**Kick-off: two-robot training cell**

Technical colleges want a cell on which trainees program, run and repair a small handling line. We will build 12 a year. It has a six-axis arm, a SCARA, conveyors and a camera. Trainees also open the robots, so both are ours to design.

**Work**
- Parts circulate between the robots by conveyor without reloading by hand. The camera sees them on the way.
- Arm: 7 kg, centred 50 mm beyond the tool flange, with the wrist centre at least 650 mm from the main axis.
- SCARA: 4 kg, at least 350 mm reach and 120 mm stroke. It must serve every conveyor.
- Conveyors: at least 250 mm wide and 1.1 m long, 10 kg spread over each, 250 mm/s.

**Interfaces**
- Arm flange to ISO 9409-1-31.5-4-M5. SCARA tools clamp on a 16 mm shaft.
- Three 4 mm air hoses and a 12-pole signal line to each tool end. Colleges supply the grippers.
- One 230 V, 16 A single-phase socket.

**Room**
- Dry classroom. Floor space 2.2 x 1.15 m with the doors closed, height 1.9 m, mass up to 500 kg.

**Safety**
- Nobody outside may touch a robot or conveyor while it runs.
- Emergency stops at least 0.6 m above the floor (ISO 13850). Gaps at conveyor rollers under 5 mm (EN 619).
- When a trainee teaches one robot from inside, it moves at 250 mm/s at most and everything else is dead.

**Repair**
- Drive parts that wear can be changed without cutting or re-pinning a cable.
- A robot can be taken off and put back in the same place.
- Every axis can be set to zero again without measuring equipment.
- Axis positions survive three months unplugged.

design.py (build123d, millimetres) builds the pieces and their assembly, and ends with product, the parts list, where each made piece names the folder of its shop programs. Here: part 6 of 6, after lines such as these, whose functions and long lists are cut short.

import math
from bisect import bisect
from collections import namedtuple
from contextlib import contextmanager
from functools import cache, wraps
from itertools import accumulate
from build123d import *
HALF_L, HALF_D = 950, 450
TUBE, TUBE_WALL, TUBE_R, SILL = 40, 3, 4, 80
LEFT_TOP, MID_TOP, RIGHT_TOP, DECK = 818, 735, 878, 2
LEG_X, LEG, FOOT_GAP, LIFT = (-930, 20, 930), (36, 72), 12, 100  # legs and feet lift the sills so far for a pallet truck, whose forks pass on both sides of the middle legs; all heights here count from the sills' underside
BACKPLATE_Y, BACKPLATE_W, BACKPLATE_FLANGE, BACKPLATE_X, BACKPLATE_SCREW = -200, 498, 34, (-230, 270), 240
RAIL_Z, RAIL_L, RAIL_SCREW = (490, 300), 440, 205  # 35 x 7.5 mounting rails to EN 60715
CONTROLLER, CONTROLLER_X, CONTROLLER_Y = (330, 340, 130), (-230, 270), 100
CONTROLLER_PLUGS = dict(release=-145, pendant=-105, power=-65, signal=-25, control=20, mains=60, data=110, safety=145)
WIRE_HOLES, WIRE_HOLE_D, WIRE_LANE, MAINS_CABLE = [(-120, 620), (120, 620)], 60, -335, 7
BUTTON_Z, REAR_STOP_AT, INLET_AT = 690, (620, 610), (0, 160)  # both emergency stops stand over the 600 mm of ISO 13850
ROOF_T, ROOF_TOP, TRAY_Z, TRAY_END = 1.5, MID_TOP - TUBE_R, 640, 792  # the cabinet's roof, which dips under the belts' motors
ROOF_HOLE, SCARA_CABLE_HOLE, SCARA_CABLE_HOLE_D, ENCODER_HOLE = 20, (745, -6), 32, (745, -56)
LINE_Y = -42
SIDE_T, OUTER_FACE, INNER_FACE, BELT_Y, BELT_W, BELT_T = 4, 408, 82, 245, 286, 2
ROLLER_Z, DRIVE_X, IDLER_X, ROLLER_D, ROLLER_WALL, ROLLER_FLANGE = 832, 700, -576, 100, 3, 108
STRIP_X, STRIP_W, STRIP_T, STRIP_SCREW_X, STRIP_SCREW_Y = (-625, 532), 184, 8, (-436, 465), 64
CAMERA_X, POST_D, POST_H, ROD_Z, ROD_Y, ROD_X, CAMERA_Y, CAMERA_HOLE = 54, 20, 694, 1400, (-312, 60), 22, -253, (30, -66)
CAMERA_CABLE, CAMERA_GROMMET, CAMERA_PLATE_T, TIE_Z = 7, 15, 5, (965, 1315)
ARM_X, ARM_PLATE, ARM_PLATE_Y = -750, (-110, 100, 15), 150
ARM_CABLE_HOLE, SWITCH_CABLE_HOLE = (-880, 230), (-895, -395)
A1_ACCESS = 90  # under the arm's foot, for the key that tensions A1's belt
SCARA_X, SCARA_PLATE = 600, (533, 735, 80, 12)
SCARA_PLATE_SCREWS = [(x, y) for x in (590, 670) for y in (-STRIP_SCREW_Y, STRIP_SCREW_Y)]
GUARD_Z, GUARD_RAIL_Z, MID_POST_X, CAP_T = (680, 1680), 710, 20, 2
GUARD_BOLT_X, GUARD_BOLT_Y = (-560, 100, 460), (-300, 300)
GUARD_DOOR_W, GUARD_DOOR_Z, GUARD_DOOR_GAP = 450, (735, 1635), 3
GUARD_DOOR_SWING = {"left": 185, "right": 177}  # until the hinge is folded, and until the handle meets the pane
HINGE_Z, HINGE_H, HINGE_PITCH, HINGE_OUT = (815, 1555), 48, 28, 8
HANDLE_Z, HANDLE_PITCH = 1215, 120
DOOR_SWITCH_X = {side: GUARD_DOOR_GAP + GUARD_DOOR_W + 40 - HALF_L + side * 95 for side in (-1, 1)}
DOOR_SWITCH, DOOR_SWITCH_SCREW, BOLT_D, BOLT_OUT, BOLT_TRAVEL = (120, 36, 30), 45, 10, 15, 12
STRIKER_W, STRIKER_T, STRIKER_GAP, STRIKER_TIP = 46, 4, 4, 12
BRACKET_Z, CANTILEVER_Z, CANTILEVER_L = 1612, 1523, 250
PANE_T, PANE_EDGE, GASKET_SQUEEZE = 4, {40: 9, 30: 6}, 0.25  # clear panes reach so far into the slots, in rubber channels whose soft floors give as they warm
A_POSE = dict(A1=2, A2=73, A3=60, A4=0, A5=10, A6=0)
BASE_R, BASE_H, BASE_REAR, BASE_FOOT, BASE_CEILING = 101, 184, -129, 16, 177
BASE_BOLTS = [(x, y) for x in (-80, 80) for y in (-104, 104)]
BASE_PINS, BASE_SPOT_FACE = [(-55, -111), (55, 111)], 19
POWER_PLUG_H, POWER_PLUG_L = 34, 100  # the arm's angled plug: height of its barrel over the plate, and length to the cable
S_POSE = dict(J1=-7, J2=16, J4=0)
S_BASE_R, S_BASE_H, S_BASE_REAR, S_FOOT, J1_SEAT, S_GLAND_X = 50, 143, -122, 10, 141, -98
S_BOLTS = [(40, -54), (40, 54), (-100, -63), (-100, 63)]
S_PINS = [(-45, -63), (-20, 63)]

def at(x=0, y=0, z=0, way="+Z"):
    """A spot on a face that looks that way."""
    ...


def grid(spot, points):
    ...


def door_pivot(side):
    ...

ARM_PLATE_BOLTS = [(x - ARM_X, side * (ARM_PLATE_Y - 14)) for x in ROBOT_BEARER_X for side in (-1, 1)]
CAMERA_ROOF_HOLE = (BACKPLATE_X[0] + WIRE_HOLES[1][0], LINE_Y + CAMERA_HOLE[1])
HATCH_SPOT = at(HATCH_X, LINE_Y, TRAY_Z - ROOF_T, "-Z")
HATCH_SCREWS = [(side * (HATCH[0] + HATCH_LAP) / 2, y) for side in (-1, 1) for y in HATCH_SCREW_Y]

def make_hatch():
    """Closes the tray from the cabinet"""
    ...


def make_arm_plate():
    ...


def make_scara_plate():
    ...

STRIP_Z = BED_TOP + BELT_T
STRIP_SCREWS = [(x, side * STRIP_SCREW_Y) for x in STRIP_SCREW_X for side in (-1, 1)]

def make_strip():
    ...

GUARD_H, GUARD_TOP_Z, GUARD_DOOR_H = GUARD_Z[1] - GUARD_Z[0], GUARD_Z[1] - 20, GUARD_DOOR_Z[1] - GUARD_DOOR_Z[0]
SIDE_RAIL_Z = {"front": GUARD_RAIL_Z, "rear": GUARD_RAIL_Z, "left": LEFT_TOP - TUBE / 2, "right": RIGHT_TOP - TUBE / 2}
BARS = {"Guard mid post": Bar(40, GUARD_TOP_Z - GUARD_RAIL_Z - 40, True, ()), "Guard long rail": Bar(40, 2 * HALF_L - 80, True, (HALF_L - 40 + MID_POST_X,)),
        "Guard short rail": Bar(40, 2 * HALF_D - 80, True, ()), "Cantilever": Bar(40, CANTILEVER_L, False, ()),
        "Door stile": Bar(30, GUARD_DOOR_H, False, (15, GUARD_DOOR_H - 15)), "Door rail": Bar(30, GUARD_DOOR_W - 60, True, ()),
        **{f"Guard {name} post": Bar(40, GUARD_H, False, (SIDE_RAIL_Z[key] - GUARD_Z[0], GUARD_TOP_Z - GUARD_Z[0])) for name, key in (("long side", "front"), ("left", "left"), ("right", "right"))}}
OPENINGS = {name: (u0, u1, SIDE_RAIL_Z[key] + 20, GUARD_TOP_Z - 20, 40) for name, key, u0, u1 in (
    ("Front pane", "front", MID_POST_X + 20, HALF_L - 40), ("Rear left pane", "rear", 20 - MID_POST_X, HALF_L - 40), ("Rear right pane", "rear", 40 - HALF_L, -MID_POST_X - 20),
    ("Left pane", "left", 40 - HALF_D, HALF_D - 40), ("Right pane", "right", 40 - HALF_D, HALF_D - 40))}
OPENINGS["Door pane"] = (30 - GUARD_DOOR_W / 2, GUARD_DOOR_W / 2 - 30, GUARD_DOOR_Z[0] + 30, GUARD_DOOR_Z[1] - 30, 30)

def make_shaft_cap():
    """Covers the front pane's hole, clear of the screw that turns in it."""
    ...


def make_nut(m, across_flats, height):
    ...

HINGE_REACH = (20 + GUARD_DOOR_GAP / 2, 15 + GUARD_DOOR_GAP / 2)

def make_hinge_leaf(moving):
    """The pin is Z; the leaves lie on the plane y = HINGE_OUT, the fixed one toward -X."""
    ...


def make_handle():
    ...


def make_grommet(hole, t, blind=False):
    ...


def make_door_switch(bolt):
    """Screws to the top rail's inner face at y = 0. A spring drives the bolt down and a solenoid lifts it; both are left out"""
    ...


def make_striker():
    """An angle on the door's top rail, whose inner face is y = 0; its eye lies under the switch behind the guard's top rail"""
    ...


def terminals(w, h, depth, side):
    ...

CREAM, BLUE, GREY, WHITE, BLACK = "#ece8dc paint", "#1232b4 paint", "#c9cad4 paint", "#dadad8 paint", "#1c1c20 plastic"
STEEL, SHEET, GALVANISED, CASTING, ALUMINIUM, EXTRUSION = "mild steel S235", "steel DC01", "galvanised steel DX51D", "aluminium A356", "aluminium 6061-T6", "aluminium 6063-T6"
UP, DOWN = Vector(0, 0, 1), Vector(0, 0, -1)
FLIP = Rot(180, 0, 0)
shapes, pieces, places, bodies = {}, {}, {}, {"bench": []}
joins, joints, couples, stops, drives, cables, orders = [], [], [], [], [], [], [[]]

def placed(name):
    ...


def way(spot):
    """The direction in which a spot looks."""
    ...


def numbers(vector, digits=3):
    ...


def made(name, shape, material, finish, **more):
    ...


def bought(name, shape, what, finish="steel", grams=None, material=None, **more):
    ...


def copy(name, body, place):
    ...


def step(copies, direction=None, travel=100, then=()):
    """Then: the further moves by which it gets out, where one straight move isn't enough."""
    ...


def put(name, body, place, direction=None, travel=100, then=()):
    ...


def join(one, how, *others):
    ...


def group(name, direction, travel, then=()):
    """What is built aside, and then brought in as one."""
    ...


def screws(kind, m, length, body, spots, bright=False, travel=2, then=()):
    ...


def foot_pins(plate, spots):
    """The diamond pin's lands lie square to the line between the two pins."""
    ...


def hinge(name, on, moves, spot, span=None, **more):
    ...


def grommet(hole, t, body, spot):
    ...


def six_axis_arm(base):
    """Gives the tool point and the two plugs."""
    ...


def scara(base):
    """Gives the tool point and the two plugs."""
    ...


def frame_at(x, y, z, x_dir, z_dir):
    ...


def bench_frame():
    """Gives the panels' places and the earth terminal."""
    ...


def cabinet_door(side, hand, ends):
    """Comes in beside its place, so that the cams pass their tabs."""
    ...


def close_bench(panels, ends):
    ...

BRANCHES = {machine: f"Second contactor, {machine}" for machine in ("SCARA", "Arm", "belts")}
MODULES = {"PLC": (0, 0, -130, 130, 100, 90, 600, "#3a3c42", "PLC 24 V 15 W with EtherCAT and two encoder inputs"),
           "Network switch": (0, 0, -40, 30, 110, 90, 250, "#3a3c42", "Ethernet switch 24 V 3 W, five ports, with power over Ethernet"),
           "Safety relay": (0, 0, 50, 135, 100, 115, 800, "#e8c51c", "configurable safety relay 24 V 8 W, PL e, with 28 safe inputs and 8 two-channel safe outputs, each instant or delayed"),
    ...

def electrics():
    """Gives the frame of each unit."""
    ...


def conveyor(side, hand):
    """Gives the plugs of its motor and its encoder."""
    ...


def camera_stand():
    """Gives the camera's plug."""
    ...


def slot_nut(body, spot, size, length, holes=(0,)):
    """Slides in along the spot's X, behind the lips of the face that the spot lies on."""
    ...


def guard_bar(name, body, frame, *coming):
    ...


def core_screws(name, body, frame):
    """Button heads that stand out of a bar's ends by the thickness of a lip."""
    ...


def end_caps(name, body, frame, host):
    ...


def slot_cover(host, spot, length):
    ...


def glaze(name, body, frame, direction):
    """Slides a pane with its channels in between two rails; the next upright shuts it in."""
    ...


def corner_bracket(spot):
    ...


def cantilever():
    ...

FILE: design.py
def guard_side(key, wall):
    """One of the four frames. The wall's X runs along it, its Y up, and its Z out from the bench."""
    long, sense, levels = key in ("front", "rear"), -1 if key == "rear" else 1, (SIDE_RAIL_Z[key], GUARD_TOP_Z)
    half, bolts, rail_name = (HALF_L, GUARD_BOLT_X, "Guard long rail") if long else (HALF_D, GUARD_BOLT_Y, "Guard short rail")
    length, post_name = BARS[rail_name].length, f"Guard {'long side' if long else key} post"
    point = lambda u, z, out: wall * Pos(sense * u, z, out)
    upright = lambda u, z, out: point(u, z, out) * Rot(0, 0, 90)
    along, outward, hinges = Plane(wall).x_dir, way(wall), (-HINGE_PITCH / 2, HINGE_PITCH / 2)
    switch_screws = [x + side * DOOR_SWITCH_SCREW for x in DOOR_SWITCH_X.values() for side in (-1, 1)]
    with group(f"{key} guard", outward, 300):
        rails, inner_covers = [], []
        if long:
            mid_frame = upright(MID_POST_X, levels[0] + 20, 20)
            mid_post = guard_bar("Guard mid post", "bench", mid_frame)
            if key == "front":
                for z in HINGE_Z:
                    slot_nut("bench", upright(MID_POST_X, z, 40), 40, 900, hinges)
                for z in (-40, 40):
                    slot_nut("bench", upright(MID_POST_X, CANTILEVER_Z + z, 0) * FLIP, 40, 200)
            core_screws("Guard mid post", "bench", mid_frame)
        for z in levels:
            with group(f"{key} rail at {z:.0f}", *((along, 1000) if long else (outward, 60))):
                frame = point(-length / 2, z, 20) * Rot(0, 90 - 90 * sense, 0) * Rot(90 * long, 0, 0)
                rails.append(guard_bar(rail_name, "bench", frame))
                for u in bolts[::sense] if z == levels[0] else switch_screws * (key == "front"):
                    slot_nut("bench", point(u, z, 0) * FLIP, 40, length)
                core_screws(rail_name, "bench", frame)
        for name in OPENINGS:
            if name.lower().startswith(key):
                glaze(name, "bench", wall * Pos(0, 0, 20), along * math.copysign(1, OPENINGS[name][1]))
        for end in (-1, 1):
            spot = wall * Pos(end * (half - 20), GUARD_Z[0], 20) * Rot(0, 0, 90)
            post = guard_bar(post_name, "bench", spot * Rot(90, 0, 0), UP, GUARD_H + 20)
            slot_nut("bench", wall * Pos(end * half, BRACKET_Z, 20) * Rot(0, 0, 90) * Rot(90 * end, 0, 0), 40, 100)
            if key == "front" and end < 0:
                for z in HINGE_Z:
                    slot_nut("bench", upright(20 - half, z, 40), 40, 900, hinges)
            end_caps(post_name, "bench", spot, post)
            if not long:
                slot_cover(post, spot * Pos(0, 0, 20), GUARD_H)
            if (key, end) in (("rear", 1), ("left", -1)):
                inner_covers.append((post, spot * Pos(0, 0, -20), GUARD_H))
        for rail, z in zip(rails, levels):
            slot_cover(rail, wall * Pos(-length / 2, z, 40), length)
        if key == "front":
            cantilever()
        if key == "rear":
            inner_covers.append((mid_post, mid_frame * Pos(0, 0, -20), BARS["Guard mid post"].length))
        if key in ("rear", "left"):
            inner_covers.append((rails[1], wall * Pos(-length / 2, levels[1], 0), length))
    for host, spot, run in inner_covers:
        slot_cover(host, spot * FLIP, run)
    screws("cap", 6, 12, "bench", [point(u, levels[0], -TUBE_WALL) * FLIP for u in bolts], travel=TUBE, then=[(0, 0, -60), (-1500, 0, 0) if long else outward * 150])


def guard_door(side, hand):
    body, (low, high), size = f"{hand} guard door", GUARD_DOOR_Z, 30
    pin_x = GUARD_DOOR_GAP / 2 + 40 - HALF_L if side < 0 else MID_POST_X - 20 - GUARD_DOOR_GAP / 2
    face_y = -HALF_D - 40
    stiles = [pin_x - side * (GUARD_DOOR_GAP / 2 + u) for u in (size / 2, GUARD_DOOR_W - size / 2)]
    front = lambda x, z: frame_at(x, face_y, z, (0, 0, 1), (0, -1, 0))
    out, striker = Vector(0, -1, 0), Pos(DOOR_SWITCH_X[side], face_y + size, high - size / 2)
    with group(body, out, 100):
        for k, x in enumerate(stiles):
            frame = Pos(x, face_y + size / 2, low) * Rot(0, -90, 0)
            stile = guard_bar("Door stile", body, frame, *((UP, 920) if k else ()))
            for z in (HANDLE_Z - HANDLE_PITCH / 2, HANDLE_Z + HANDLE_PITCH / 2) if k else HINGE_Z:
                slot_nut(body, front(x, z), size, 900, (0,) if k else (-HINGE_PITCH / 2, HINGE_PITCH / 2))
            for z, direction in ((low + size / 2, DOWN), (high - size / 2, UP)) * (k == 0):
                with group(f"{body} rail {z:.0f}", direction, 50):
                    rail = Pos(min(stiles) + size / 2, face_y + size / 2, z)
                    guard_bar("Door rail", body, rail)
                    if direction == UP:
                        slot_nut(body, striker * at(way="+Y"), size, GUARD_DOOR_W, (-HINGE_PITCH / 2, HINGE_PITCH / 2))
                    core_screws("Door rail", body, rail)
            if k == 0:
                glaze("Door pane", body, frame_at(sum(stiles) / 2, face_y + size / 2, 0, (1, 0, 0), out), Vector(-side, 0, 0))
            end_caps("Door stile", body, frame, stile)
        put(bought("Handle", make_handle(), "bow handle, 120 mm centres", BLACK, 55), body, front(stiles[1], HANDLE_Z), out, 20)
        screws("cap", 6, 12, body, grid(front(stiles[1], HANDLE_Z) * Pos(0, 0, 6), [(-HANDLE_PITCH / 2, 0), (HANDLE_PITCH / 2, 0)]))
        put(made("Door striker", make_striker(), STEEL, "zinc steel"), body, striker, -out, 20)
        screws("button", 6, 12, body, [striker * at(u, STRIKER_T, 0, "+Y") for u in (-HINGE_PITCH / 2, HINGE_PITCH / 2)], bright=True)
    for z in HINGE_Z:
        spot = Pos(pin_x, face_y - HINGE_OUT, z) * Rot(0, 90 + 90 * side, 0)
        step([copy(bought(name, make_hinge_leaf(moving), "hinge for slot 8 profile, 48 mm", BLACK, 18), body if moving else "bench", spot) for moving, name in enumerate(("Fixed hinge leaf", "Moving hinge leaf"))], out, 20)
        for moving, length in ((0, 14), (1, 12)):
            screws("sunk", 6, length, body if moving else "bench", [spot * at(HINGE_REACH[moving] * (2 * moving - 1), HINGE_OUT - 6, v, "-Y") for v in (-HINGE_PITCH / 2, HINGE_PITCH / 2)], bright=True)
    hinge(body, "bench", body, at(pin_x, face_y - HINGE_OUT, HINGE_Z[0], "+Z" if side > 0 else "-Z"), (0, GUARD_DOOR_SWING[hand]), holds_by="hand", after={f"{hand} door bolt": BOLT_TRAVEL})


def door_switch(side, hand):
    """Gives the sockets at its left and right end."""
    spot, body, (w, h, depth) = Pos(DOOR_SWITCH_X[side], -HALF_D, GUARD_TOP_Z), f"{hand} door bolt", DOOR_SWITCH
    what = "guard locking switch 24 V 6 W to ISO 14119, locked by spring, two channels for door and bolt, holds 1000 N, with magnetic catch and hand release"
    pair = [copy(bought("Door switch", make_door_switch(False), what, BLACK, 320), "bench", spot), copy(bought("Door switch bolt", make_door_switch(True), what, grams=25), body, spot)]
    step(pair, UP, 40)
    screws("cap", 6, 14, "bench", [spot * at(end * DOOR_SWITCH_SCREW, 6, 0, "+Y") for end in (-1, 1)], travel=depth)
    joints.append({"name": body, "type": "slide", "on": "bench", "moves": body, "at": numbers((spot * Pos(0, depth / 2, -h / 2)).position), "axis": [0, 0, 1], "range": [0, BOLT_TRAVEL]})
    stops.extend({"joint": body, "at": end, "between": pair[::-1]} for end in (0, BOLT_TRAVEL))
    return spot * at(-w / 2, depth / 2, 0, "-X"), spot * at(w / 2, depth / 2, 0, "+X")


def guard():
    """Gives the sockets of both door switches."""
    for key, (u, v) in dict(front=(0, -1), rear=(0, 1), left=(-1, 0), right=(1, 0)).items():
        guard_side(key, frame_at(u * HALF_L, v * HALF_D, 0, (-v, u, 0), (u, v, 0)))
    for turn, (u, v) in enumerate(((1, 1), (-1, 1), (-1, -1), (1, -1))):
        corner_bracket(Pos(u * HALF_L, v * HALF_D, BRACKET_Z) * Rot(0, 0, 90 * turn))
    guard_door(-1, "left")
    guard_door(1, "right")
    cap = made("Shaft cap", make_shaft_cap(), ALUMINIUM, "aluminium")
    join(put(cap, "bench", at(DRIVE_X, -HALF_D - 20 - PANE_T / 2, ROLLER_Z, "-Y"), Vector(0, -1, 0), 30), "glue", "Front pane-1")
    return door_switch(-1, "left"), door_switch(1, "right")


# ---------------------------------------------------------------- wiring
def wire(d, finish, start, end, door=0):
    """Straight runs and round bends. Each half is listed from its plug; the first door corners turn with the right cabinet door."""
    points = [Vector(p) for p in start + end[::-1]]
    points = [p for k, p in enumerate(points) if k == 0 or (p - points[k - 1]).length > 0.1]
    runs = [b - a for a, b in zip(points, points[1:])]
    through = [(0, points[0], runs[0])]
    for k, (corner, before, after) in enumerate(zip(points[1:], runs, runs[1:]), 1):
        reach = min(5 * d + 5, (0.9 if k == 1 else 0.48) * before.length, (0.9 if k == len(runs) - 1 else 0.48) * after.length)
        through += [(k, corner - before.normalized() * reach, before), (k, corner + after.normalized() * reach, after)]
    through.append((len(runs), points[-1], runs[-1]))
    cables.append({"d": d, "finish": finish, "through": [["right cabinet door" if k < door else "bench", numbers(p, 1), numbers(run.normalized())] for k, p, run in through]})


def leaving(spot, length):
    return [spot.position, spot.position + way(spot) * length]

def wiring(units, ends):
    mains, low, data, earth, servo_lead, safety = "black rubber", "#2f4fc8 plastic", "#3f9a4a plastic", "#b6c81c plastic", "#e07a1c plastic", "#e8c51c plastic"
    free = {(name, side): iter(terminals(*MODULES[name][3:6], side)) for name in MODULES for side in (-1, 1)}
    lanes = (WIRE_LANE - 6 * (k % 7) for k in range(100))

    def terminal(name, side):
        """The next free terminal above (1) or below."""
        return units[name] * next(free[name, side])

    def to_lane(spot, y, z):
        """From a plug that looks to the front, into the lane before the switchgear, and up or down to z."""
        return [spot.position, (spot.position.X, y, spot.position.Z), (spot.position.X, y, z)]

    def link(d, finish, a, b, z):
        y = next(lanes)
        wire(d, finish, to_lane(a, y, z + y - WIRE_LANE), to_lane(b, y, z + y - WIRE_LANE))

    def controller(robot, plug, z):
        x, y, low_z = (units[robot] * Pos(CONTROLLER_PLUGS[plug], CONTROLLER[1] / 2 + 30, CONTROLLER[2] / 2)).position
        return [(x, y, low_z), (x, y + 70, low_z), (x, y + 70, z)]

    def to_controller(d, finish, spot, k, robot, plug):
        """Through a hole of backplate k."""
        y, (x, z) = next(lanes), WIRE_HOLES[finish == mains]
        x, z = BACKPLATE_X[k] + x + 12 * (plug in ("control", "safety")), z - 10
        wire(d, finish, to_lane(spot, y, z) + [(x, y, z), (x, 0, z)], controller(robot, plug, z))

    def to_door(d, side, rest):
        """Along the door to its pivot, with a loop for its swing."""
        x, y, z = (ends["isolator"] * Pos(0, 0, 40)).position
        level = z + side * 85
        wire(d, mains, [(x, y, z + side * 32), (x, y, level), (door_pivot(1) - 50, y, level), (door_pivot(1) - 50, y + 16, level + 110)], rest, door=3)

    to_door(9, 1, leaving(ends["inlet"], 90) + [(ends["inlet"].position.X + 90, -385, INLET_AT[1] + 290), (door_pivot(1) - 130, -385, INLET_AT[1] + 290)])
    to_door(MAINS_CABLE, -1, to_lane(terminal("Breaker", -1), -375, 380) + [(door_pivot(1) - 90, -375, 380)])
    for a, b, side in (("Breaker", "Mains filter", 1), ("Mains filter", "First contactor", -1), ("Mains filter", "Power supply", -1), *(("First contactor", name, 1) for name in BRANCHES.values())):
        link(MAINS_CABLE, mains, terminal(a, side), terminal(b, side), 595 if side > 0 else 395)
    for name in ("Power supply", "PLC", "Network switch", "Safety relay", "Safety relay"):
        link(3, low, terminal("Terminal block", 1), terminal(name, -1), 405)
    for name in ("First contactor", *BRANCHES.values()):
        link(4, safety, terminal("Safety relay", 1), terminal(name, 1), 590)
    link(4, data, terminal("PLC", 1), terminal("Network switch", 1), 610)
    for k in (0, 1):
        link(4, earth, terminal("Terminal block", -1), units["earth", k] * Pos(0, 0, 14), 150)
    x, y, _ = ends["frame earth"].position
    wire(4, earth, to_lane(terminal("Terminal block", -1), y, 170), [ends["frame earth"].position, (x, y, 170)])
    wire(4, earth, leaving(ends["panel earth"], 44), leaving(ends["inlet"], 50))
    _, (_, y, z) = half = leaving(ends["door earth"], 32)
    wire(4, earth, half + [(door_pivot(1) - 60, y, z), (door_pivot(1) - 60, -395, 110)], to_lane(terminal("Terminal block", -1), -395, 110), door=3)
    for key, name, side, finish in (("stop", "Safety relay", 1, low), ("reset", "Safety relay", 1, low), ("mode", "Safety relay", 1, low), ("inlet", "Terminal block", -1, earth)):
        y, z, half = next(lanes), 640 if side > 0 else 110, leaving(ends[key], 60)
        wire(4, finish, to_lane(terminal(name, side), y, z) + [(-700, y, z)], half)

    for k, robot in enumerate(("Arm", "SCARA")):
        to_controller(MAINS_CABLE, mains, terminal(BRANCHES[robot], -1), k, robot, "mains")
        to_controller(MAINS_CABLE, mains, terminal("Mains filter", -1), k, robot, "control")
        to_controller(4, data, terminal("PLC", 1), k, robot, "data")
        to_controller(5, safety, terminal("Safety relay", 1), k, robot, "safety")
        half = leaving(ends["pendants"][k], 70)
        wire(6, mains, half + [(half[1].X, half[1].Y, 500 - 12 * k)], controller(robot, "pendant", 500 - 12 * k))
    half = leaving(ends["release"], 50)
    wire(4, low, half + [(half[1].X, half[1].Y, 470)], controller("Arm", "release", 470))
    (x, z), y, half = WIRE_HOLES[0], next(lanes), leaving(ends["rear stop"], 60)
    x += BACKPLATE_X[1]
    wire(4, low, to_lane(terminal("Safety relay", 1), y, z + 8) + [(x, y, z + 8), (x, 0, z + 8)], half)
    for k, hand in enumerate(("front", "rear")):
        motor, encoder = ends[hand]
        sockets = [leaving(units[hand] * at(0, 68, depth, "+Y"), rise) for depth, rise in ((40, 130), (80, 95), (120, 60), (60, 112))]
        for d, finish, name, half in ((MAINS_CABLE, mains, BRANCHES["belts"], sockets[0]), (4, data, "PLC", sockets[1]), (4, safety, "Safety relay", sockets[3])):
            y, (x, _, z) = next(lanes), half[1]
            wire(d, finish, to_lane(terminal(name, -1), y, z) + [(x, y, z)], half)
        (_, y, z), (x, v, _) = sockets[2][1], leaving(motor, 54)[1]
        wire(6, servo_lead, sockets[2] + [(x, y, z), (x, v, z + 120)], leaving(motor, 54))
        x, v, y, z = ENCODER_HOLE[0], ENCODER_HOLE[1] + 6 * k - 3, next(lanes), 596 - 6 * k
        wire(4, low, to_lane(terminal("PLC", 1), y, z) + [(x, y, z), (x, v, z), (x, v, TRAY_Z + 50)], leaving(encoder, 60))

    (power, signal), (u, v) = ends["arm"], ARM_CABLE_HOLE
    x, y, z = (power * Pos(POWER_PLUG_L, 0, 3 + POWER_PLUG_H)).position
    wire(16, mains, [(x, y, z), (x, y + 30, z), (u, v - 5, z), (u, v - 5, 560)], controller("Arm", "power", 560))
    _, (x, _, z) = half = leaving(signal * Pos(0, 0, 39), 33)
    wire(9, mains, half + [(x, v - 80, z + 36), (u, v + 9, z + 36), (u, v + 9, 530)], controller("Arm", "signal", 530))
    for k, (plug, name) in enumerate(zip(ends["SCARA"], ("power", "signal"))):
        half, (x, v) = leaving(plug * Pos(0, 0, 39), 76), SCARA_CABLE_HOLE
        v += 12 * k - 6
        wire(9, mains, half + [(half[1].X - 6, half[1].Y + 72, half[1].Z - 2), (x, v, 930 + 12 * k), (x, v, 540 - 20 * k)], controller("SCARA", name, 540 - 20 * k))

    (u, v), x, y = CAMERA_HOLE, CAMERA_X, LINE_Y - (POST_D + CAMERA_CABLE) / 2
    hole_x, hole_z = CAMERA_ROOF_HOLE[0], WIRE_HOLES[1][1] + 12
    down = [(x + 14, -112, 1380), (x, y, TIE_Z[1] + 36), (x, y, TIE_Z[0] - 24), (u, LINE_Y + v, STRIP_Z + 26), (u, LINE_Y + v, 810), (hole_x, LINE_Y + v, 775), (hole_x, LINE_Y + v, hole_z)]
    socket = leaving(units["Network switch"] * at(0, 55, 45, "+Y"), hole_z - RAIL_Z[0] - 55)
    wire(CAMERA_CABLE, mains, leaving(ends["camera"], 36) + down + [(hole_x, socket[1].Y - 20, hole_z)], socket)
    (first, onward), (second, _) = ends["door switches"]
    (u, v), (_, y, z), x, lane = SWITCH_CABLE_HOLE, first.position, 20 - HALF_L, next(lanes)
    up = [(u, v, 630), (u, v, LEFT_TOP + 30), (x, y, LEFT_TOP + 50), (x, -HALF_D - 7, LEFT_TOP + 90), (x, -HALF_D - 7, z - 70), (x, y, z)]
    wire(5, "#b4b6bc plastic", to_lane(terminal("Safety relay", 1), lane, 630) + up, [first.position])
    wire(5, "#b4b6bc plastic", [onward.position], [second.position])


# ---------------------------------------------------------------- the whole cell
def lay_out():
    """Gives the two tool points."""
    panels, frame_earth = bench_frame()
    units = electrics()
    belts = {hand: conveyor(side, hand) for side, hand in ((-1, "front"), (1, "rear"))}
    put(made("Hatch", make_hatch(), GALVANISED, "zinc steel"), "bench", HATCH_SPOT, DOWN, 60, [(500, 0, 0)])
    screws("button", 4, 12, "bench", grid(HATCH_SPOT * Pos(0, 0, ROOF_T), HATCH_SCREWS))
    top = Pos(0, LINE_Y, STRIP_Z)
    put(made("Centre strip", make_strip(), "aluminium 5052-H32", "#1c2c9c paint"), "bench", top, UP, 30)
    screws("sunk", 6, 20, "bench", grid(top * Pos(0, 0, STRIP_T), STRIP_SCREWS))

    plate = put(made("SCARA plate", make_scara_plate(), STEEL, CREAM), "bench", top, UP, 30)
    screws("sunk", 6, 25, "bench", grid(top * Pos(0, 0, SCARA_PLATE[3]), SCARA_PLATE_SCREWS))
    base = top * Pos(SCARA_X, 0, SCARA_PLATE[3]) * Rot(0, 0, 180)
    foot_pins(plate, grid(base, S_PINS))
    with group("SCARA", UP, 700):
        quill, scara_plugs = scara(base)
    screws("cap", 8, 20, "bench", grid(base * Pos(0, 0, S_FOOT), S_BOLTS), bright=True)

    deck = Pos(ARM_X, LINE_Y, LEFT_TOP + DECK)
    base = deck * Pos(0, 0, ARM_PLATE[2])
    plate = put(made("Arm plate", make_arm_plate(), STEEL, CREAM), "bench", deck, UP, 30)
    screws("cap", 10, 35, "bench", grid(base, ARM_PLATE_BOLTS))
    step([copy(bought("Nut M10", make_nut(10, 16, 8.4), "ISO4032 M10"), "bench", spot * FLIP) for spot in grid(deck * Pos(0, 0, -DECK - TUBE_WALL), ARM_PLATE_BOLTS)], DOWN, TUBE + 10)
    foot_pins(plate, grid(base, BASE_PINS))
    with group("six-axis arm", UP, 700):
        flange, arm_plugs = six_axis_arm(base)
    for x, y in BASE_BOLTS:
        screws("cap", 10, 30, "bench", [base * Pos(x, y, BASE_FOOT)], then=[(0, y, 0)])
    for hole, d in ((ARM_CABLE_HOLE, 36), (SWITCH_CABLE_HOLE, 12)):
        grommet(d, DECK, "bench", Pos(*hole, LEFT_TOP))
    blind = bought("Blind grommet", make_grommet(A1_ACCESS, DECK, True), f"blind grommet for a {A1_ACCESS} mm hole in {DECK} mm", "black rubber", material="rubber")
    put(blind, "bench", deck * FLIP, DOWN, 150, [(-400, 0, 0)])
    grommet(CAMERA_GROMMET, SIDE_T + STRIP_T, "bench", top * Pos(*CAMERA_HOLE, -SIDE_T))

    ends = {"camera": camera_stand(), "arm": arm_plugs, "SCARA": scara_plugs, "frame earth": frame_earth, **belts}
    cabinet_door(-1, "left", ends)
    cabinet_door(1, "right", ends)
    close_bench(panels[:-2], ends)
    ends["door switches"] = guard()
    close_bench(panels[-2:], ends)
    wiring(units, ends)
    # All is laid out from the sills' underside, and then lifted onto the feet.
    for name, spots in places.items():
        places[name] = [Pos(0, 0, LIFT) * spot for spot in spots]
    for point in [joint["at"] for joint in joints] + [leg[1] for run in cables for leg in run["through"]]:
        point[2] = round(point[2] + LIFT, 3)
    return flange + UP * LIFT, quill + UP * LIFT


def cycle():
    """Each robot takes a part off one belt and sets it on the other; on the way the arm turns its part to the camera."""
    arm_high, arm_low = dict(A2=-23, A3=43, A4=0, A5=17), dict(A2=-3, A3=34, A5=6)
    moves = [(1.1, dict(arm_high, A1=-30, J1=-13, J2=-61, J3=60)), (0.6, dict(arm_low, J3=-45)), (0.6, dict(arm_high, J3=60)),
             (1.1, dict(A1=-10, A2=-28, A3=28, A4=60, A5=-50, A6=120, J1=12, J2=-16, J4=90)), (1.1, dict(arm_high, A1=28, A6=180, J1=32, J2=29, J4=180)),
             (0.6, dict(arm_low, J3=-45)), (0.9, dict.fromkeys([*A_POSE, *S_POSE, "J3"], 0))]
    times = accumulate(seconds for seconds, _ in moves)
    return [{"move": {**move, "front belt": round(180 * t), "rear belt": round(-180 * t)}, "seconds": seconds} for (seconds, move), t in zip(moves, times)]


if __name__ == "__main__":
    flange_point, quill_point = lay_out()
    assembly = Compound(children=[
        *placed("Front sill"),  # Front sill
        *placed("End sill"),  # End sill
        *placed("Rear sill"),  # Rear sill
        *placed("Floor bearer"),  # Floor bearer
        *placed("Cabinet floor"),  # Cabinet floor
        *placed("Leg"),  # Leg
        *placed("Levelling foot"),  # Levelling foot
        *placed("Weld stud"),  # Weld stud
        *placed("Left upright"),  # Left upright
        *placed("Middle upright"),  # Middle upright
        *placed("Right upright"),  # Right upright
        *placed("Roof tray"),  # Roof tray
        *placed("Left lintel"),  # Left lintel
        *placed("Right lintel"),  # Right lintel
        *placed("Front mid rail"),  # Front mid rail
        *placed("Left rail"),  # Left rail
        *placed("Right rail"),  # Right rail
        *placed("Rear mid rail"),  # Rear mid rail
        *placed("Conveyor bearer"),  # Conveyor bearer
        *placed("Robot bearer"),  # Robot bearer
        *placed("Deck bearer"),  # Deck bearer
        *placed("Roof step"),  # Roof step
        *placed("Left roof"),  # Left roof
        *placed("Right roof"),  # Right roof
        *placed("End rail"),  # End rail
        *placed("Tab"),  # Tab
        *placed("Panel stop"),  # Panel stop
        *placed("Left deck"),  # Left deck
        *placed("Right deck"),  # Right deck
        *placed("Rivet nut M6"),  # Rivet nut M6
        *placed("Rivet nut M5"),  # Rivet nut M5
        *placed("Rivet nut M4"),  # Rivet nut M4
        *placed("Grommet 20"),  # Grommet 20
        *placed("Grommet 32"),  # Grommet 32
        *placed("Shelf"),  # Shelf
        *placed("Button screw M5x12"),  # Button screw M5x12
        *placed("SCARA controller"),  # SCARA controller
        *placed("Arm controller"),  # Arm controller
        *placed("Backplate"),  # Backplate
        *placed("Grommet 60"),  # Grommet 60
        *placed("Mounting rail"),  # Mounting rail
        *placed("Belt drive"),  # Belt drive
        *placed("Button screw M4x12"),  # Button screw M4x12
        *placed("Earth stud"),  # Earth stud
        *placed("Shim"),  # Shim
        *placed("Button screw M5x16"),  # Button screw M5x16
        *placed("PLC"),  # PLC
        *placed("Network switch"),  # Network switch
        *placed("Safety relay"),  # Safety relay
        *placed("Power supply"),  # Power supply
        *placed("Terminal block"),  # Terminal block
        *placed("Breaker"),  # Breaker
        *placed("Mains filter"),  # Mains filter
        *placed("First contactor"),  # First contactor
        *placed("Second contactor"),  # Second contactor
        *placed("Front inner side"),  # Front inner side
        *placed("Slider bed"),  # Slider bed
        *placed("Button screw M6x16"),  # Button screw M6x16
        *placed("Idler axle"),  # Idler axle
        *placed("Roller tube"),  # Roller tube
        *placed("Idler disc"),  # Idler disc
        *placed("Bearing 6004 outer ring"),  # Bearing 6004 outer ring
        *placed("Bearing 6004 inner ring"),  # Bearing 6004 inner ring
        *placed("Take-up plate"),  # Take-up plate
        *placed("Take-up screw"),  # Take-up screw
        *placed("Button screw M6x12"),  # Button screw M6x12
        *placed("Drive shaft"),  # Drive shaft
        *placed("Drive disc"),  # Drive disc
        *placed("Conveyor belt"),  # Conveyor belt
        *placed("Front outer side"),  # Front outer side
        *placed("Bearing flange"),  # Bearing flange
        *placed("Cap screw M5x20"),  # Cap screw M5x20
        *placed("Shaft washer"),  # Shaft washer
        *placed("Bright button screw M8x16"),  # Bright button screw M8x16
        *placed("Gear motor plate"),  # Gear motor plate
        *placed("Gear motor"),  # Gear motor
        *placed("Gear motor shaft"),  # Gear motor shaft
        *placed("Cap screw M5x12"),  # Cap screw M5x12
        *placed("Gear motor key"),  # Gear motor key
        *placed("Pulley 50x14"),  # Pulley 50x14
        *placed("Set screw M4x8"),  # Set screw M4x8
        *placed("Key"),  # Key
        *placed("Pulley 50x20"),  # Pulley 50x20
        *placed("Roller belt"),  # Roller belt
        *placed("Cap screw M6x16"),  # Cap screw M6x16
        *placed("Spacer M4x28"),  # Spacer M4x28
        *placed("Spacer M4x42"),  # Spacer M4x42
        *placed("Belt encoder"),  # Belt encoder
        *placed("Belt encoder hub"),  # Belt encoder hub
        *placed("Set screw M4x5"),  # Set screw M4x5
        *placed("Cap screw M4x8"),  # Cap screw M4x8
        *placed("Belt guard"),  # Belt guard
        *placed("Button screw M4x8"),  # Button screw M4x8
        *placed("Nip plate"),  # Nip plate
        *placed("Bright button screw M5x12"),  # Bright button screw M5x12
        *placed("Transfer plate"),  # Transfer plate
        *placed("Rear inner side"),  # Rear inner side
        *placed("Rear outer side"),  # Rear outer side
        *placed("Hatch"),  # Hatch
        *placed("Centre strip"),  # Centre strip
        *placed("Sunk screw M6x20"),  # Sunk screw M6x20
        *placed("SCARA plate"),  # SCARA plate
        *placed("Sunk screw M6x25"),  # Sunk screw M6x25
        *placed("Dowel 6x20"),  # Dowel 6x20
        *placed("Diamond pin"),  # Diamond pin
        *placed("SCARA base"),  # SCARA base
        *placed("Reducer J1 flexspline"),  # Reducer J1 flexspline
        *placed("Reducer J1 circular spline"),  # Reducer J1 circular spline
        *placed("Reducer J1 wave generator"),  # Reducer J1 wave generator
        *placed("O-ring 65"),  # O-ring 65
        *placed("O-ring 53"),  # O-ring 53
        *placed("Servo 400 stator"),  # Servo 400 stator
        *placed("Servo 400 rotor"),  # Servo 400 rotor
        *placed("Servo 400 encoder"),  # Servo 400 encoder
        *placed("Cap screw M4x25"),  # Cap screw M4x25
        *placed("Plug plate"),  # Plug plate
        *placed("SCARA power plug"),  # SCARA power plug
        *placed("Lock nut M25"),  # Lock nut M25
        *placed("Robot signal plug"),  # Robot signal plug
        *placed("Lock nut M20"),  # Lock nut M20
        *placed("Air coupling"),  # Air coupling
        *placed("Lock nut M12"),  # Lock nut M12
        *placed("Bright button screw M4x10"),  # Bright button screw M4x10
        *placed("Cell cover"),  # Cell cover
        *placed("Spacer M3x6"),  # Spacer M3x6
        *placed("Cell board"),  # Cell board
        *placed("Cap screw M3x6"),  # Cap screw M3x6
        *placed("Bright button screw M3x5"),  # Bright button screw M3x5
        *placed("Conduit riser"),  # Conduit riser
        *placed("J1 stop"),  # J1 stop
        *placed("Riser gland"),  # Riser gland
        *placed("Inner arm"),  # Inner arm
        *placed("Cap screw M4x16"),  # Cap screw M4x16
        *placed("Inner arm cap"),  # Inner arm cap
        *placed("Bright sunk screw M3x6"),  # Bright sunk screw M3x6
        *placed("Outer arm"),  # Outer arm
        *placed("Reducer 17 flexspline"),  # Reducer 17 flexspline
        *placed("Reducer 17 circular spline"),  # Reducer 17 circular spline
        *placed("Reducer 17 wave generator"),  # Reducer 17 wave generator
        *placed("O-ring 45"),  # O-ring 45
        *placed("O-ring 33"),  # O-ring 33
        *placed("Servo 100 stator"),  # Servo 100 stator
        *placed("Servo 100 rotor"),  # Servo 100 rotor
        *placed("Servo 100 encoder"),  # Servo 100 encoder
        *placed("Cap screw M4x10"),  # Cap screw M4x10
        *placed("Cap screw M3x16"),  # Cap screw M3x16
        *placed("Buffer"),  # Buffer
        *placed("Drive post"),  # Drive post
        *placed("Sunk screw M4x16"),  # Sunk screw M4x16
        *placed("Spline nut"),  # Spline nut
        *placed("Spline nut housing"),  # Spline nut housing
        *placed("Nose cover"),  # Nose cover
        *placed("Pulley 56x30"),  # Pulley 56x30
        *placed("Bearing 688 outer ring"),  # Bearing 688 outer ring
        *placed("Bearing 688 inner ring"),  # Bearing 688 inner ring
        *placed("Countershaft"),  # Countershaft
        *placed("Pulley 14x8 wide"),  # Pulley 14x8 wide
        *placed("Dowel 2x10"),  # Dowel 2x10
        *placed("Pulley 38x8"),  # Pulley 38x8
        *placed("Set screw M3x4"),  # Set screw M3x4
        *placed("Distance ring"),  # Distance ring
        *placed("J4 second belt"),  # J4 second belt
        *placed("Idler post"),  # Idler post
        *placed("Idler roller"),  # Idler roller
        *placed("Cap screw M4x35"),  # Cap screw M4x35
        *placed("J4 first belt"),  # J4 first belt
        *placed("Drive plate"),  # Drive plate
        *placed("Quill"),  # Quill
        *placed("Screw nut"),  # Screw nut
        *placed("Screw nut housing"),  # Screw nut housing
        *placed("Pulley 32x24"),  # Pulley 32x24
        *placed("Pulley 20x8"),  # Pulley 20x8
        *placed("J3 motor plate"),  # J3 motor plate
        *placed("J3 belt"),  # J3 belt
        *placed("Lift brake"),  # Lift brake
        *placed("Lift brake hub"),  # Lift brake hub
        *placed("Washer M4"),  # Washer M4
        *placed("Cap screw M4x12"),  # Cap screw M4x12
        *placed("Countershaft bung"),  # Countershaft bung
        *placed("Pulley 14x8"),  # Pulley 14x8
        *placed("Motor plate 40"),  # Motor plate 40
        *placed("Stop collar"),  # Stop collar
        *placed("Set screw M4x6"),  # Set screw M4x6
        *placed("Cable bracket"),  # Cable bracket
        *placed("Arm board"),  # Arm board
        *placed("Conduit gland"),  # Conduit gland
        *placed("Conduit swivel"),  # Conduit swivel
        *placed("Nut M4"),  # Nut M4
        *placed("Lamp"),  # Lamp
        *placed("User socket"),  # User socket
        *placed("Release button"),  # Release button
        *placed("Bright button screw M4x8"),  # Bright button screw M4x8
        *placed("Hood"),  # Hood
        *placed("Bright button screw M3x8"),  # Bright button screw M3x8
        *placed("Bright button screw M3x6"),  # Bright button screw M3x6
        *placed("Cap screw M3x12"),  # Cap screw M3x12
        *placed("Bright cap screw M8x20"),  # Bright cap screw M8x20
        *placed("Arm plate"),  # Arm plate
        *placed("Cap screw M10x35"),  # Cap screw M10x35
        *placed("Nut M10"),  # Nut M10
        *placed("Arm base"),  # Arm base
        *placed("Reducer A1 flexspline"),  # Reducer A1 flexspline
        *placed("Reducer A1 circular spline"),  # Reducer A1 circular spline
        *placed("Reducer A1 wave generator"),  # Reducer A1 wave generator
        *placed("Pulley 46x34"),  # Pulley 46x34
        *placed("Spacer M4x30"),  # Spacer M4x30
        *placed("Servo 400B stator"),  # Servo 400B stator
        *placed("Servo 400B rotor"),  # Servo 400B rotor
        *placed("Servo 400B encoder"),  # Servo 400B encoder
        *placed("Servo 400B brake"),  # Servo 400B brake
        *placed("Pulley 30x14"),  # Pulley 30x14
        *placed("A1 motor plate"),  # A1 motor plate
        *placed("Grommet 26"),  # Grommet 26
        *placed("A1 belt"),  # A1 belt
        *placed("Spacer M4x70"),  # Spacer M4x70
        *placed("A1 socket plate"),  # A1 socket plate
        *placed("Harness connector M16"),  # Harness connector M16
        *placed("Harness connector M12"),  # Harness connector M12
        *placed("Arm plug plate"),  # Arm plug plate
        *placed("Robot power plug"),  # Robot power plug
        *placed("Lock nut M40"),  # Lock nut M40
        *placed("Stop block"),  # Stop block
        *placed("Dowel 10x18"),  # Dowel 10x18
        *placed("Stop strip"),  # Stop strip
        *placed("Cap screw M6x20"),  # Cap screw M6x20
        *placed("Turntable"),  # Turntable
        *placed("Dowel 10x22"),  # Dowel 10x22
        *placed("A1 cable tube"),  # A1 cable tube
        *placed("Shoulder"),  # Shoulder
        *placed("Cap screw M6x60"),  # Cap screw M6x60
        *placed("Upper arm"),  # Upper arm
        *placed("Bearing 6818 outer ring"),  # Bearing 6818 outer ring
        *placed("Bearing 6818 inner ring"),  # Bearing 6818 inner ring
        *placed("A2 sleeve"),  # A2 sleeve
        *placed("Reducer A2 flexspline"),  # Reducer A2 flexspline
        *placed("Reducer A2 circular spline"),  # Reducer A2 circular spline
        *placed("Reducer A2 wave generator"),  # Reducer A2 wave generator
        *placed("Output disc"),  # Output disc
        *placed("Button screw M4x16"),  # Button screw M4x16
        *placed("Elbow"),  # Elbow
        *placed("Reducer A3 flexspline"),  # Reducer A3 flexspline
        *placed("Reducer A3 circular spline"),  # Reducer A3 circular spline
        *placed("Reducer A3 wave generator"),  # Reducer A3 wave generator
        *placed("A3 key"),  # A3 key
        *placed("Pulley 30x12"),  # Pulley 30x12
        *placed("A3 end washer"),  # A3 end washer
        *placed("Servo 200B stator"),  # Servo 200B stator
        *placed("Servo 200B rotor"),  # Servo 200B rotor
        *placed("Servo 200B encoder"),  # Servo 200B encoder
        *placed("Servo 200B brake"),  # Servo 200B brake
        *placed("Motor plate 60"),  # Motor plate 60
        *placed("A3 belt"),  # A3 belt
        *placed("Bearing 6811 outer ring"),  # Bearing 6811 outer ring
        *placed("Bearing 6811 inner ring"),  # Bearing 6811 inner ring
        *placed("A3 sleeve"),  # A3 sleeve
        *placed("Reducer A4 flexspline"),  # Reducer A4 flexspline
        *placed("Reducer A4 circular spline"),  # Reducer A4 circular spline
        *placed("Reducer A4 wave generator"),  # Reducer A4 wave generator
        *placed("Pulley 34x25"),  # Pulley 34x25
        *placed("Servo 100B stator"),  # Servo 100B stator
        *placed("Servo 100B rotor"),  # Servo 100B rotor
        *placed("Servo 100B encoder"),  # Servo 100B encoder
        *placed("Servo 100B brake"),  # Servo 100B brake
        *placed("Pulley 17x8"),  # Pulley 17x8
        *placed("A4 motor plate"),  # A4 motor plate
        *placed("Grommet 22"),  # Grommet 22
        *placed("A4 belt"),  # A4 belt
        *placed("Spacer M4x50"),  # Spacer M4x50
        *placed("A4 socket plate"),  # A4 socket plate
        *placed("Root disc"),  # Root disc
        *placed("Dowel 5x16"),  # Dowel 5x16
        *placed("A4 cable tube"),  # A4 cable tube
        *placed("Forearm"),  # Forearm
        *placed("Bung"),  # Bung
        *placed("Air port"),  # Air port
        *placed("Wrist"),  # Wrist
        *placed("Reducer A5 flexspline"),  # Reducer A5 flexspline
        *placed("Reducer A5 circular spline"),  # Reducer A5 circular spline
        *placed("Reducer A5 wave generator"),  # Reducer A5 wave generator
        *placed("O-ring 35"),  # O-ring 35
        *placed("A5 key"),  # A5 key
        *placed("Pulley 20x8 keyed"),  # Pulley 20x8 keyed
        *placed("A5 end washer"),  # A5 end washer
        *placed("Button screw M3x8"),  # Button screw M3x8
        *placed("Cap screw M3x10"),  # Cap screw M3x10
        *placed("A5 belt"),  # A5 belt
        *placed("Bearing 6808 outer ring"),  # Bearing 6808 outer ring
        *placed("Bearing 6808 inner ring"),  # Bearing 6808 inner ring
        *placed("A5 sleeve"),  # A5 sleeve
        *placed("Cap screw M3x8"),  # Cap screw M3x8
        *placed("Servo 50B stator"),  # Servo 50B stator
        *placed("Servo 50B rotor"),  # Servo 50B rotor
        *placed("Servo 50B encoder"),  # Servo 50B encoder
        *placed("Servo 50B brake"),  # Servo 50B brake
        *placed("Bright cap screw M3x16"),  # Bright cap screw M3x16
        *placed("In-line connector"),  # In-line connector
        *placed("P-clip"),  # P-clip
        *placed("Tool flange"),  # Tool flange
        *placed("Bright cap screw M3x12"),  # Bright cap screw M3x12
        *placed("Shoulder cover right"),  # Shoulder cover right
        *placed("Bright cap screw M3x8"),  # Bright cap screw M3x8
        *placed("Shoulder cover left"),  # Shoulder cover left
        *placed("Upper arm cover right"),  # Upper arm cover right
        *placed("Upper arm cover left"),  # Upper arm cover left
        *placed("Forearm cover right"),  # Forearm cover right
        *placed("Forearm cover left"),  # Forearm cover left
        *placed("Elbow cover"),  # Elbow cover
        *placed("Cap screw M10x30"),  # Cap screw M10x30
        *placed("Grommet 36"),  # Grommet 36
        *placed("Grommet 12"),  # Grommet 12
        *placed("Blind grommet"),  # Blind grommet
        *placed("Grommet 15"),  # Grommet 15
        *placed("Foot clamp"),  # Foot clamp
        *placed("Bright cap screw M5x12"),  # Bright cap screw M5x12
        *placed("Camera post"),  # Camera post
        *placed("Set screw M6x12"),  # Set screw M6x12
        *placed("Cable tie"),  # Cable tie
        *placed("Cross clamp"),  # Cross clamp
        *placed("Set screw M6x10"),  # Set screw M6x10
        *placed("Camera rod"),  # Camera rod
        *placed("Camera plate"),  # Camera plate
        *placed("Camera"),  # Camera
        *placed("Camera hanger"),  # Camera hanger
        *placed("Bright cap screw M4x8"),  # Bright cap screw M4x8
        *placed("Door washer"),  # Door washer
        *placed("Left cabinet door"),  # Left cabinet door
        *placed("Lock housing"),  # Lock housing
        *placed("Lock spindle"),  # Lock spindle
        *placed("Lock nut M16"),  # Lock nut M16
        *placed("Lock cam"),  # Lock cam
        *placed("Door pivot"),  # Door pivot
        *placed("Right cabinet door"),  # Right cabinet door
        *placed("Isolator plate"),  # Isolator plate
        *placed("Isolator knob"),  # Isolator knob
        *placed("Isolator switch"),  # Isolator switch
        *placed("Left panel"),  # Left panel
        *placed("Button screw M5x8"),  # Button screw M5x8
        *placed("Front left panel"),  # Front left panel
        *placed("Front right panel"),  # Front right panel
        *placed("Right panel"),  # Right panel
        *placed("Rear left panel"),  # Rear left panel
        *placed("Rear right panel"),  # Rear right panel
        *placed("Stop button"),  # Stop button
        *placed("Contact block"),  # Contact block
        *placed("Guard mid post"),  # Guard mid post
        *placed("Double slot nut"),  # Double slot nut
        *placed("Slot nut"),  # Slot nut
        *placed("Button screw M8x20"),  # Button screw M8x20
        *placed("Guard long rail"),  # Guard long rail
        *placed("Front pane"),  # Front pane
        *placed("Glazing channel 870"),  # Glazing channel 870
        *placed("Glazing channel 910"),  # Glazing channel 910
        *placed("Guard long side post"),  # Guard long side post
        *placed("End cap 40"),  # End cap 40
        *placed("Slot cover 1820"),  # Slot cover 1820
        *placed("Cantilever"),  # Cantilever
        *placed("Corner bracket"),  # Corner bracket
        *placed("Bright button screw M6x12"),  # Bright button screw M6x12
        *placed("Cap screw M6x12"),  # Cap screw M6x12
        *placed("Rear left pane"),  # Rear left pane
        *placed("Rear right pane"),  # Rear right pane
        *placed("Slot cover 1000"),  # Slot cover 1000
        *placed("Slot cover 910"),  # Slot cover 910
        *placed("Guard short rail"),  # Guard short rail
        *placed("Left pane"),  # Left pane
        *placed("Glazing channel 820"),  # Glazing channel 820
        *placed("Glazing channel 822"),  # Glazing channel 822
        *placed("Guard left post"),  # Guard left post
        *placed("Slot cover 820"),  # Slot cover 820
        *placed("Right pane"),  # Right pane
        *placed("Glazing channel 762"),  # Glazing channel 762
        *placed("Guard right post"),  # Guard right post
        *placed("Door stile"),  # Door stile
        *placed("Door rail"),  # Door rail
        *placed("Door pane"),  # Door pane
        *placed("Glazing channel 390"),  # Glazing channel 390
        *placed("Glazing channel 840"),  # Glazing channel 840
        *placed("End cap 30"),  # End cap 30
        *placed("Handle"),  # Handle
        *placed("Door striker"),  # Door striker
        *placed("Fixed hinge leaf"),  # Fixed hinge leaf
        *placed("Moving hinge leaf"),  # Moving hinge leaf
        *placed("Bright sunk screw M6x14"),  # Bright sunk screw M6x14
        *placed("Bright sunk screw M6x12"),  # Bright sunk screw M6x12
        *placed("Door switch"),  # Door switch
        *placed("Door switch bolt"),  # Door switch bolt
        *placed("Cap screw M6x14"),  # Cap screw M6x14
        *placed("Left end panel"),  # Left end panel
        *placed("Reset button"),  # Reset button
        *placed("Closing contact block"),  # Closing contact block
        *placed("Brake button"),  # Brake button
        *placed("Mode selector"),  # Mode selector
        *placed("Selector contact block"),  # Selector contact block
        *placed("Pendant socket"),  # Pendant socket
        *placed("Mains inlet"),  # Mains inlet
        *placed("Right end panel"),  # Right end panel
        *placed("Shaft cap"),  # Shaft cap
    ])

    product = {
        "name": "Two-robot conveyor training cell",
        "yearly": 12,
        "pieces": pieces,
        "bodies": bodies,
        # The bench's tubes, legs, tabs, decks, roof and floor are MIG welded, and the earth studs stud welded.
        # Every screw in the robots and the belt drives, and every set screw, is locked with medium-strength compound
        "joins": joins,
        "joints": joints,
        "stops": stops,
        "couples": couples,
        "drives": drives,
        "tools": [{"on": "Tool flange-1", "at": numbers(flange_point), "payload_kg": 7}, {"on": "Quill-1", "at": numbers(quill_point), "payload_kg": 4}],
        # Rails
        #   230 V 16 A in 1.5 mm2: inlet, door isolator, breaker C16, filter; from the filter to the 24 V supply and to each controller's control supply,
        #     which keeps its logic, encoders and brake outputs alive in a stop; through the first contactor to three second ones, which feed the power stage
        #     of the arm's controller, that of the SCARA's, and the two belt drives
        #   24 V 3.8 A, current limited: power supply, terminal block; PLC, network switch, camera, safety relay, contactor coils, door bolts, belt encoders, 2.7 A in all
        #   3.6 V: an AA lithium cell of 2.6 Ah in each robot's base keeps its encoders counting for 16 months without mains; it is changed with the controller on
        #   earth: inlet, terminal block; a stud on the frame, the inlet's panel, the isolator's door and each backplate; a core in each mains and robot cable
        #   The cell comes without grippers, valves or air. Each robot has three user hoses for them, from its base to the SCARA's hood or to three of the forearm's ports.
        # Drivers and inputs
        #   A1 and A2 (400 W, 8 A peak), A3 (200 W, 5 A), A4 and A5 (100 W, 3 A), A6 (50 W, 2 A), with their brakes (24 V 0.3 A) and encoders:
        #     arm controller, two cables to the base's plugs, one cable to each motor; from A2 on by the socket plate in the base, from A5 on by that in the elbow too
        #   J1 (400 W, 8 A peak), J2 to J4 (100 W, 3 A) and their encoders: SCARA controller, two cables to the base's plugs, one cable to each motor
        #   J3 brake (24 V 0.25 A), lamp, release button and gyroscope: SCARA controller, conduit, arm board
        #   J4 brake (24 V 0.3 A): in its motor's cable, on the same output and poles as J3's, so that both open and close together
        #   belt motors (100 W, 3 A peak): a belt drive each, by the orange cables; belt encoders: the PLC's counter inputs
        #   camera: network switch, which feeds it by the same cable
        #   both stop buttons, both door switches, mode selector, reset button and the contactors' mirror contacts: safety relay, on two channels. The arm, the SCARA and
        #     the pair of belts each have safe outputs of their own, by the yellow leads: their drives brake at once, and after 0.5 s lose torque and their contactor (stop category 1)
        #   mode selector, whose key goes with whoever opens the doors; each change of mode stops all, and needs the reset:
        #     run: all three branches are live, but only while both doors are shut and bolted
        #     open: all are off
        #     teach arm, teach SCARA: that robot alone is live, while its pendant's enabling switch is held, and its controller watches a limit of 250 mm/s;
        #       the other robot and both belts stay without torque and mains
        #   door bolts (24 V 0.25 A each): safety relay, by the grey lead. Never in run; in the other modes it lifts them 1 s after all contactors have dropped,
        #     when everything stands. Without power the doors stay locked
        #   a teach pendant's stop button and enabling switch: its socket, its controller, and by the yellow lead the safety relay; a bridging plug closes the stop loop only
        #   brake button, normally open: arm controller, which frees the brake of the axis chosen on the pendant while both contacts are held shut, in a stop too
        # Each robot has a plug for power and brakes and a smaller one for signals; a motor's encoder cores are drawn with its power cores
        # Cables are tied at both ends of each twist in the robots, and every 200 mm in the bench; the ties are left out
        # The panes keep hands out; the controllers' safe zones keep both robots 100 mm inside them and under the guard's top.
        # With A4 turned, the controller stops A3 short of its folded end; with J1 near an end, it stops J2 short of the SCARA's own base.
        "cables": cables,
        "order": orders[0],
        "show": cycle(),
        "spec": {"grams": 420000, "size": [1980, None, 1782], "volts": 230, "watts": 3000, "mates": [["Tool flange-1", "PCD 31.5"]]},
    }
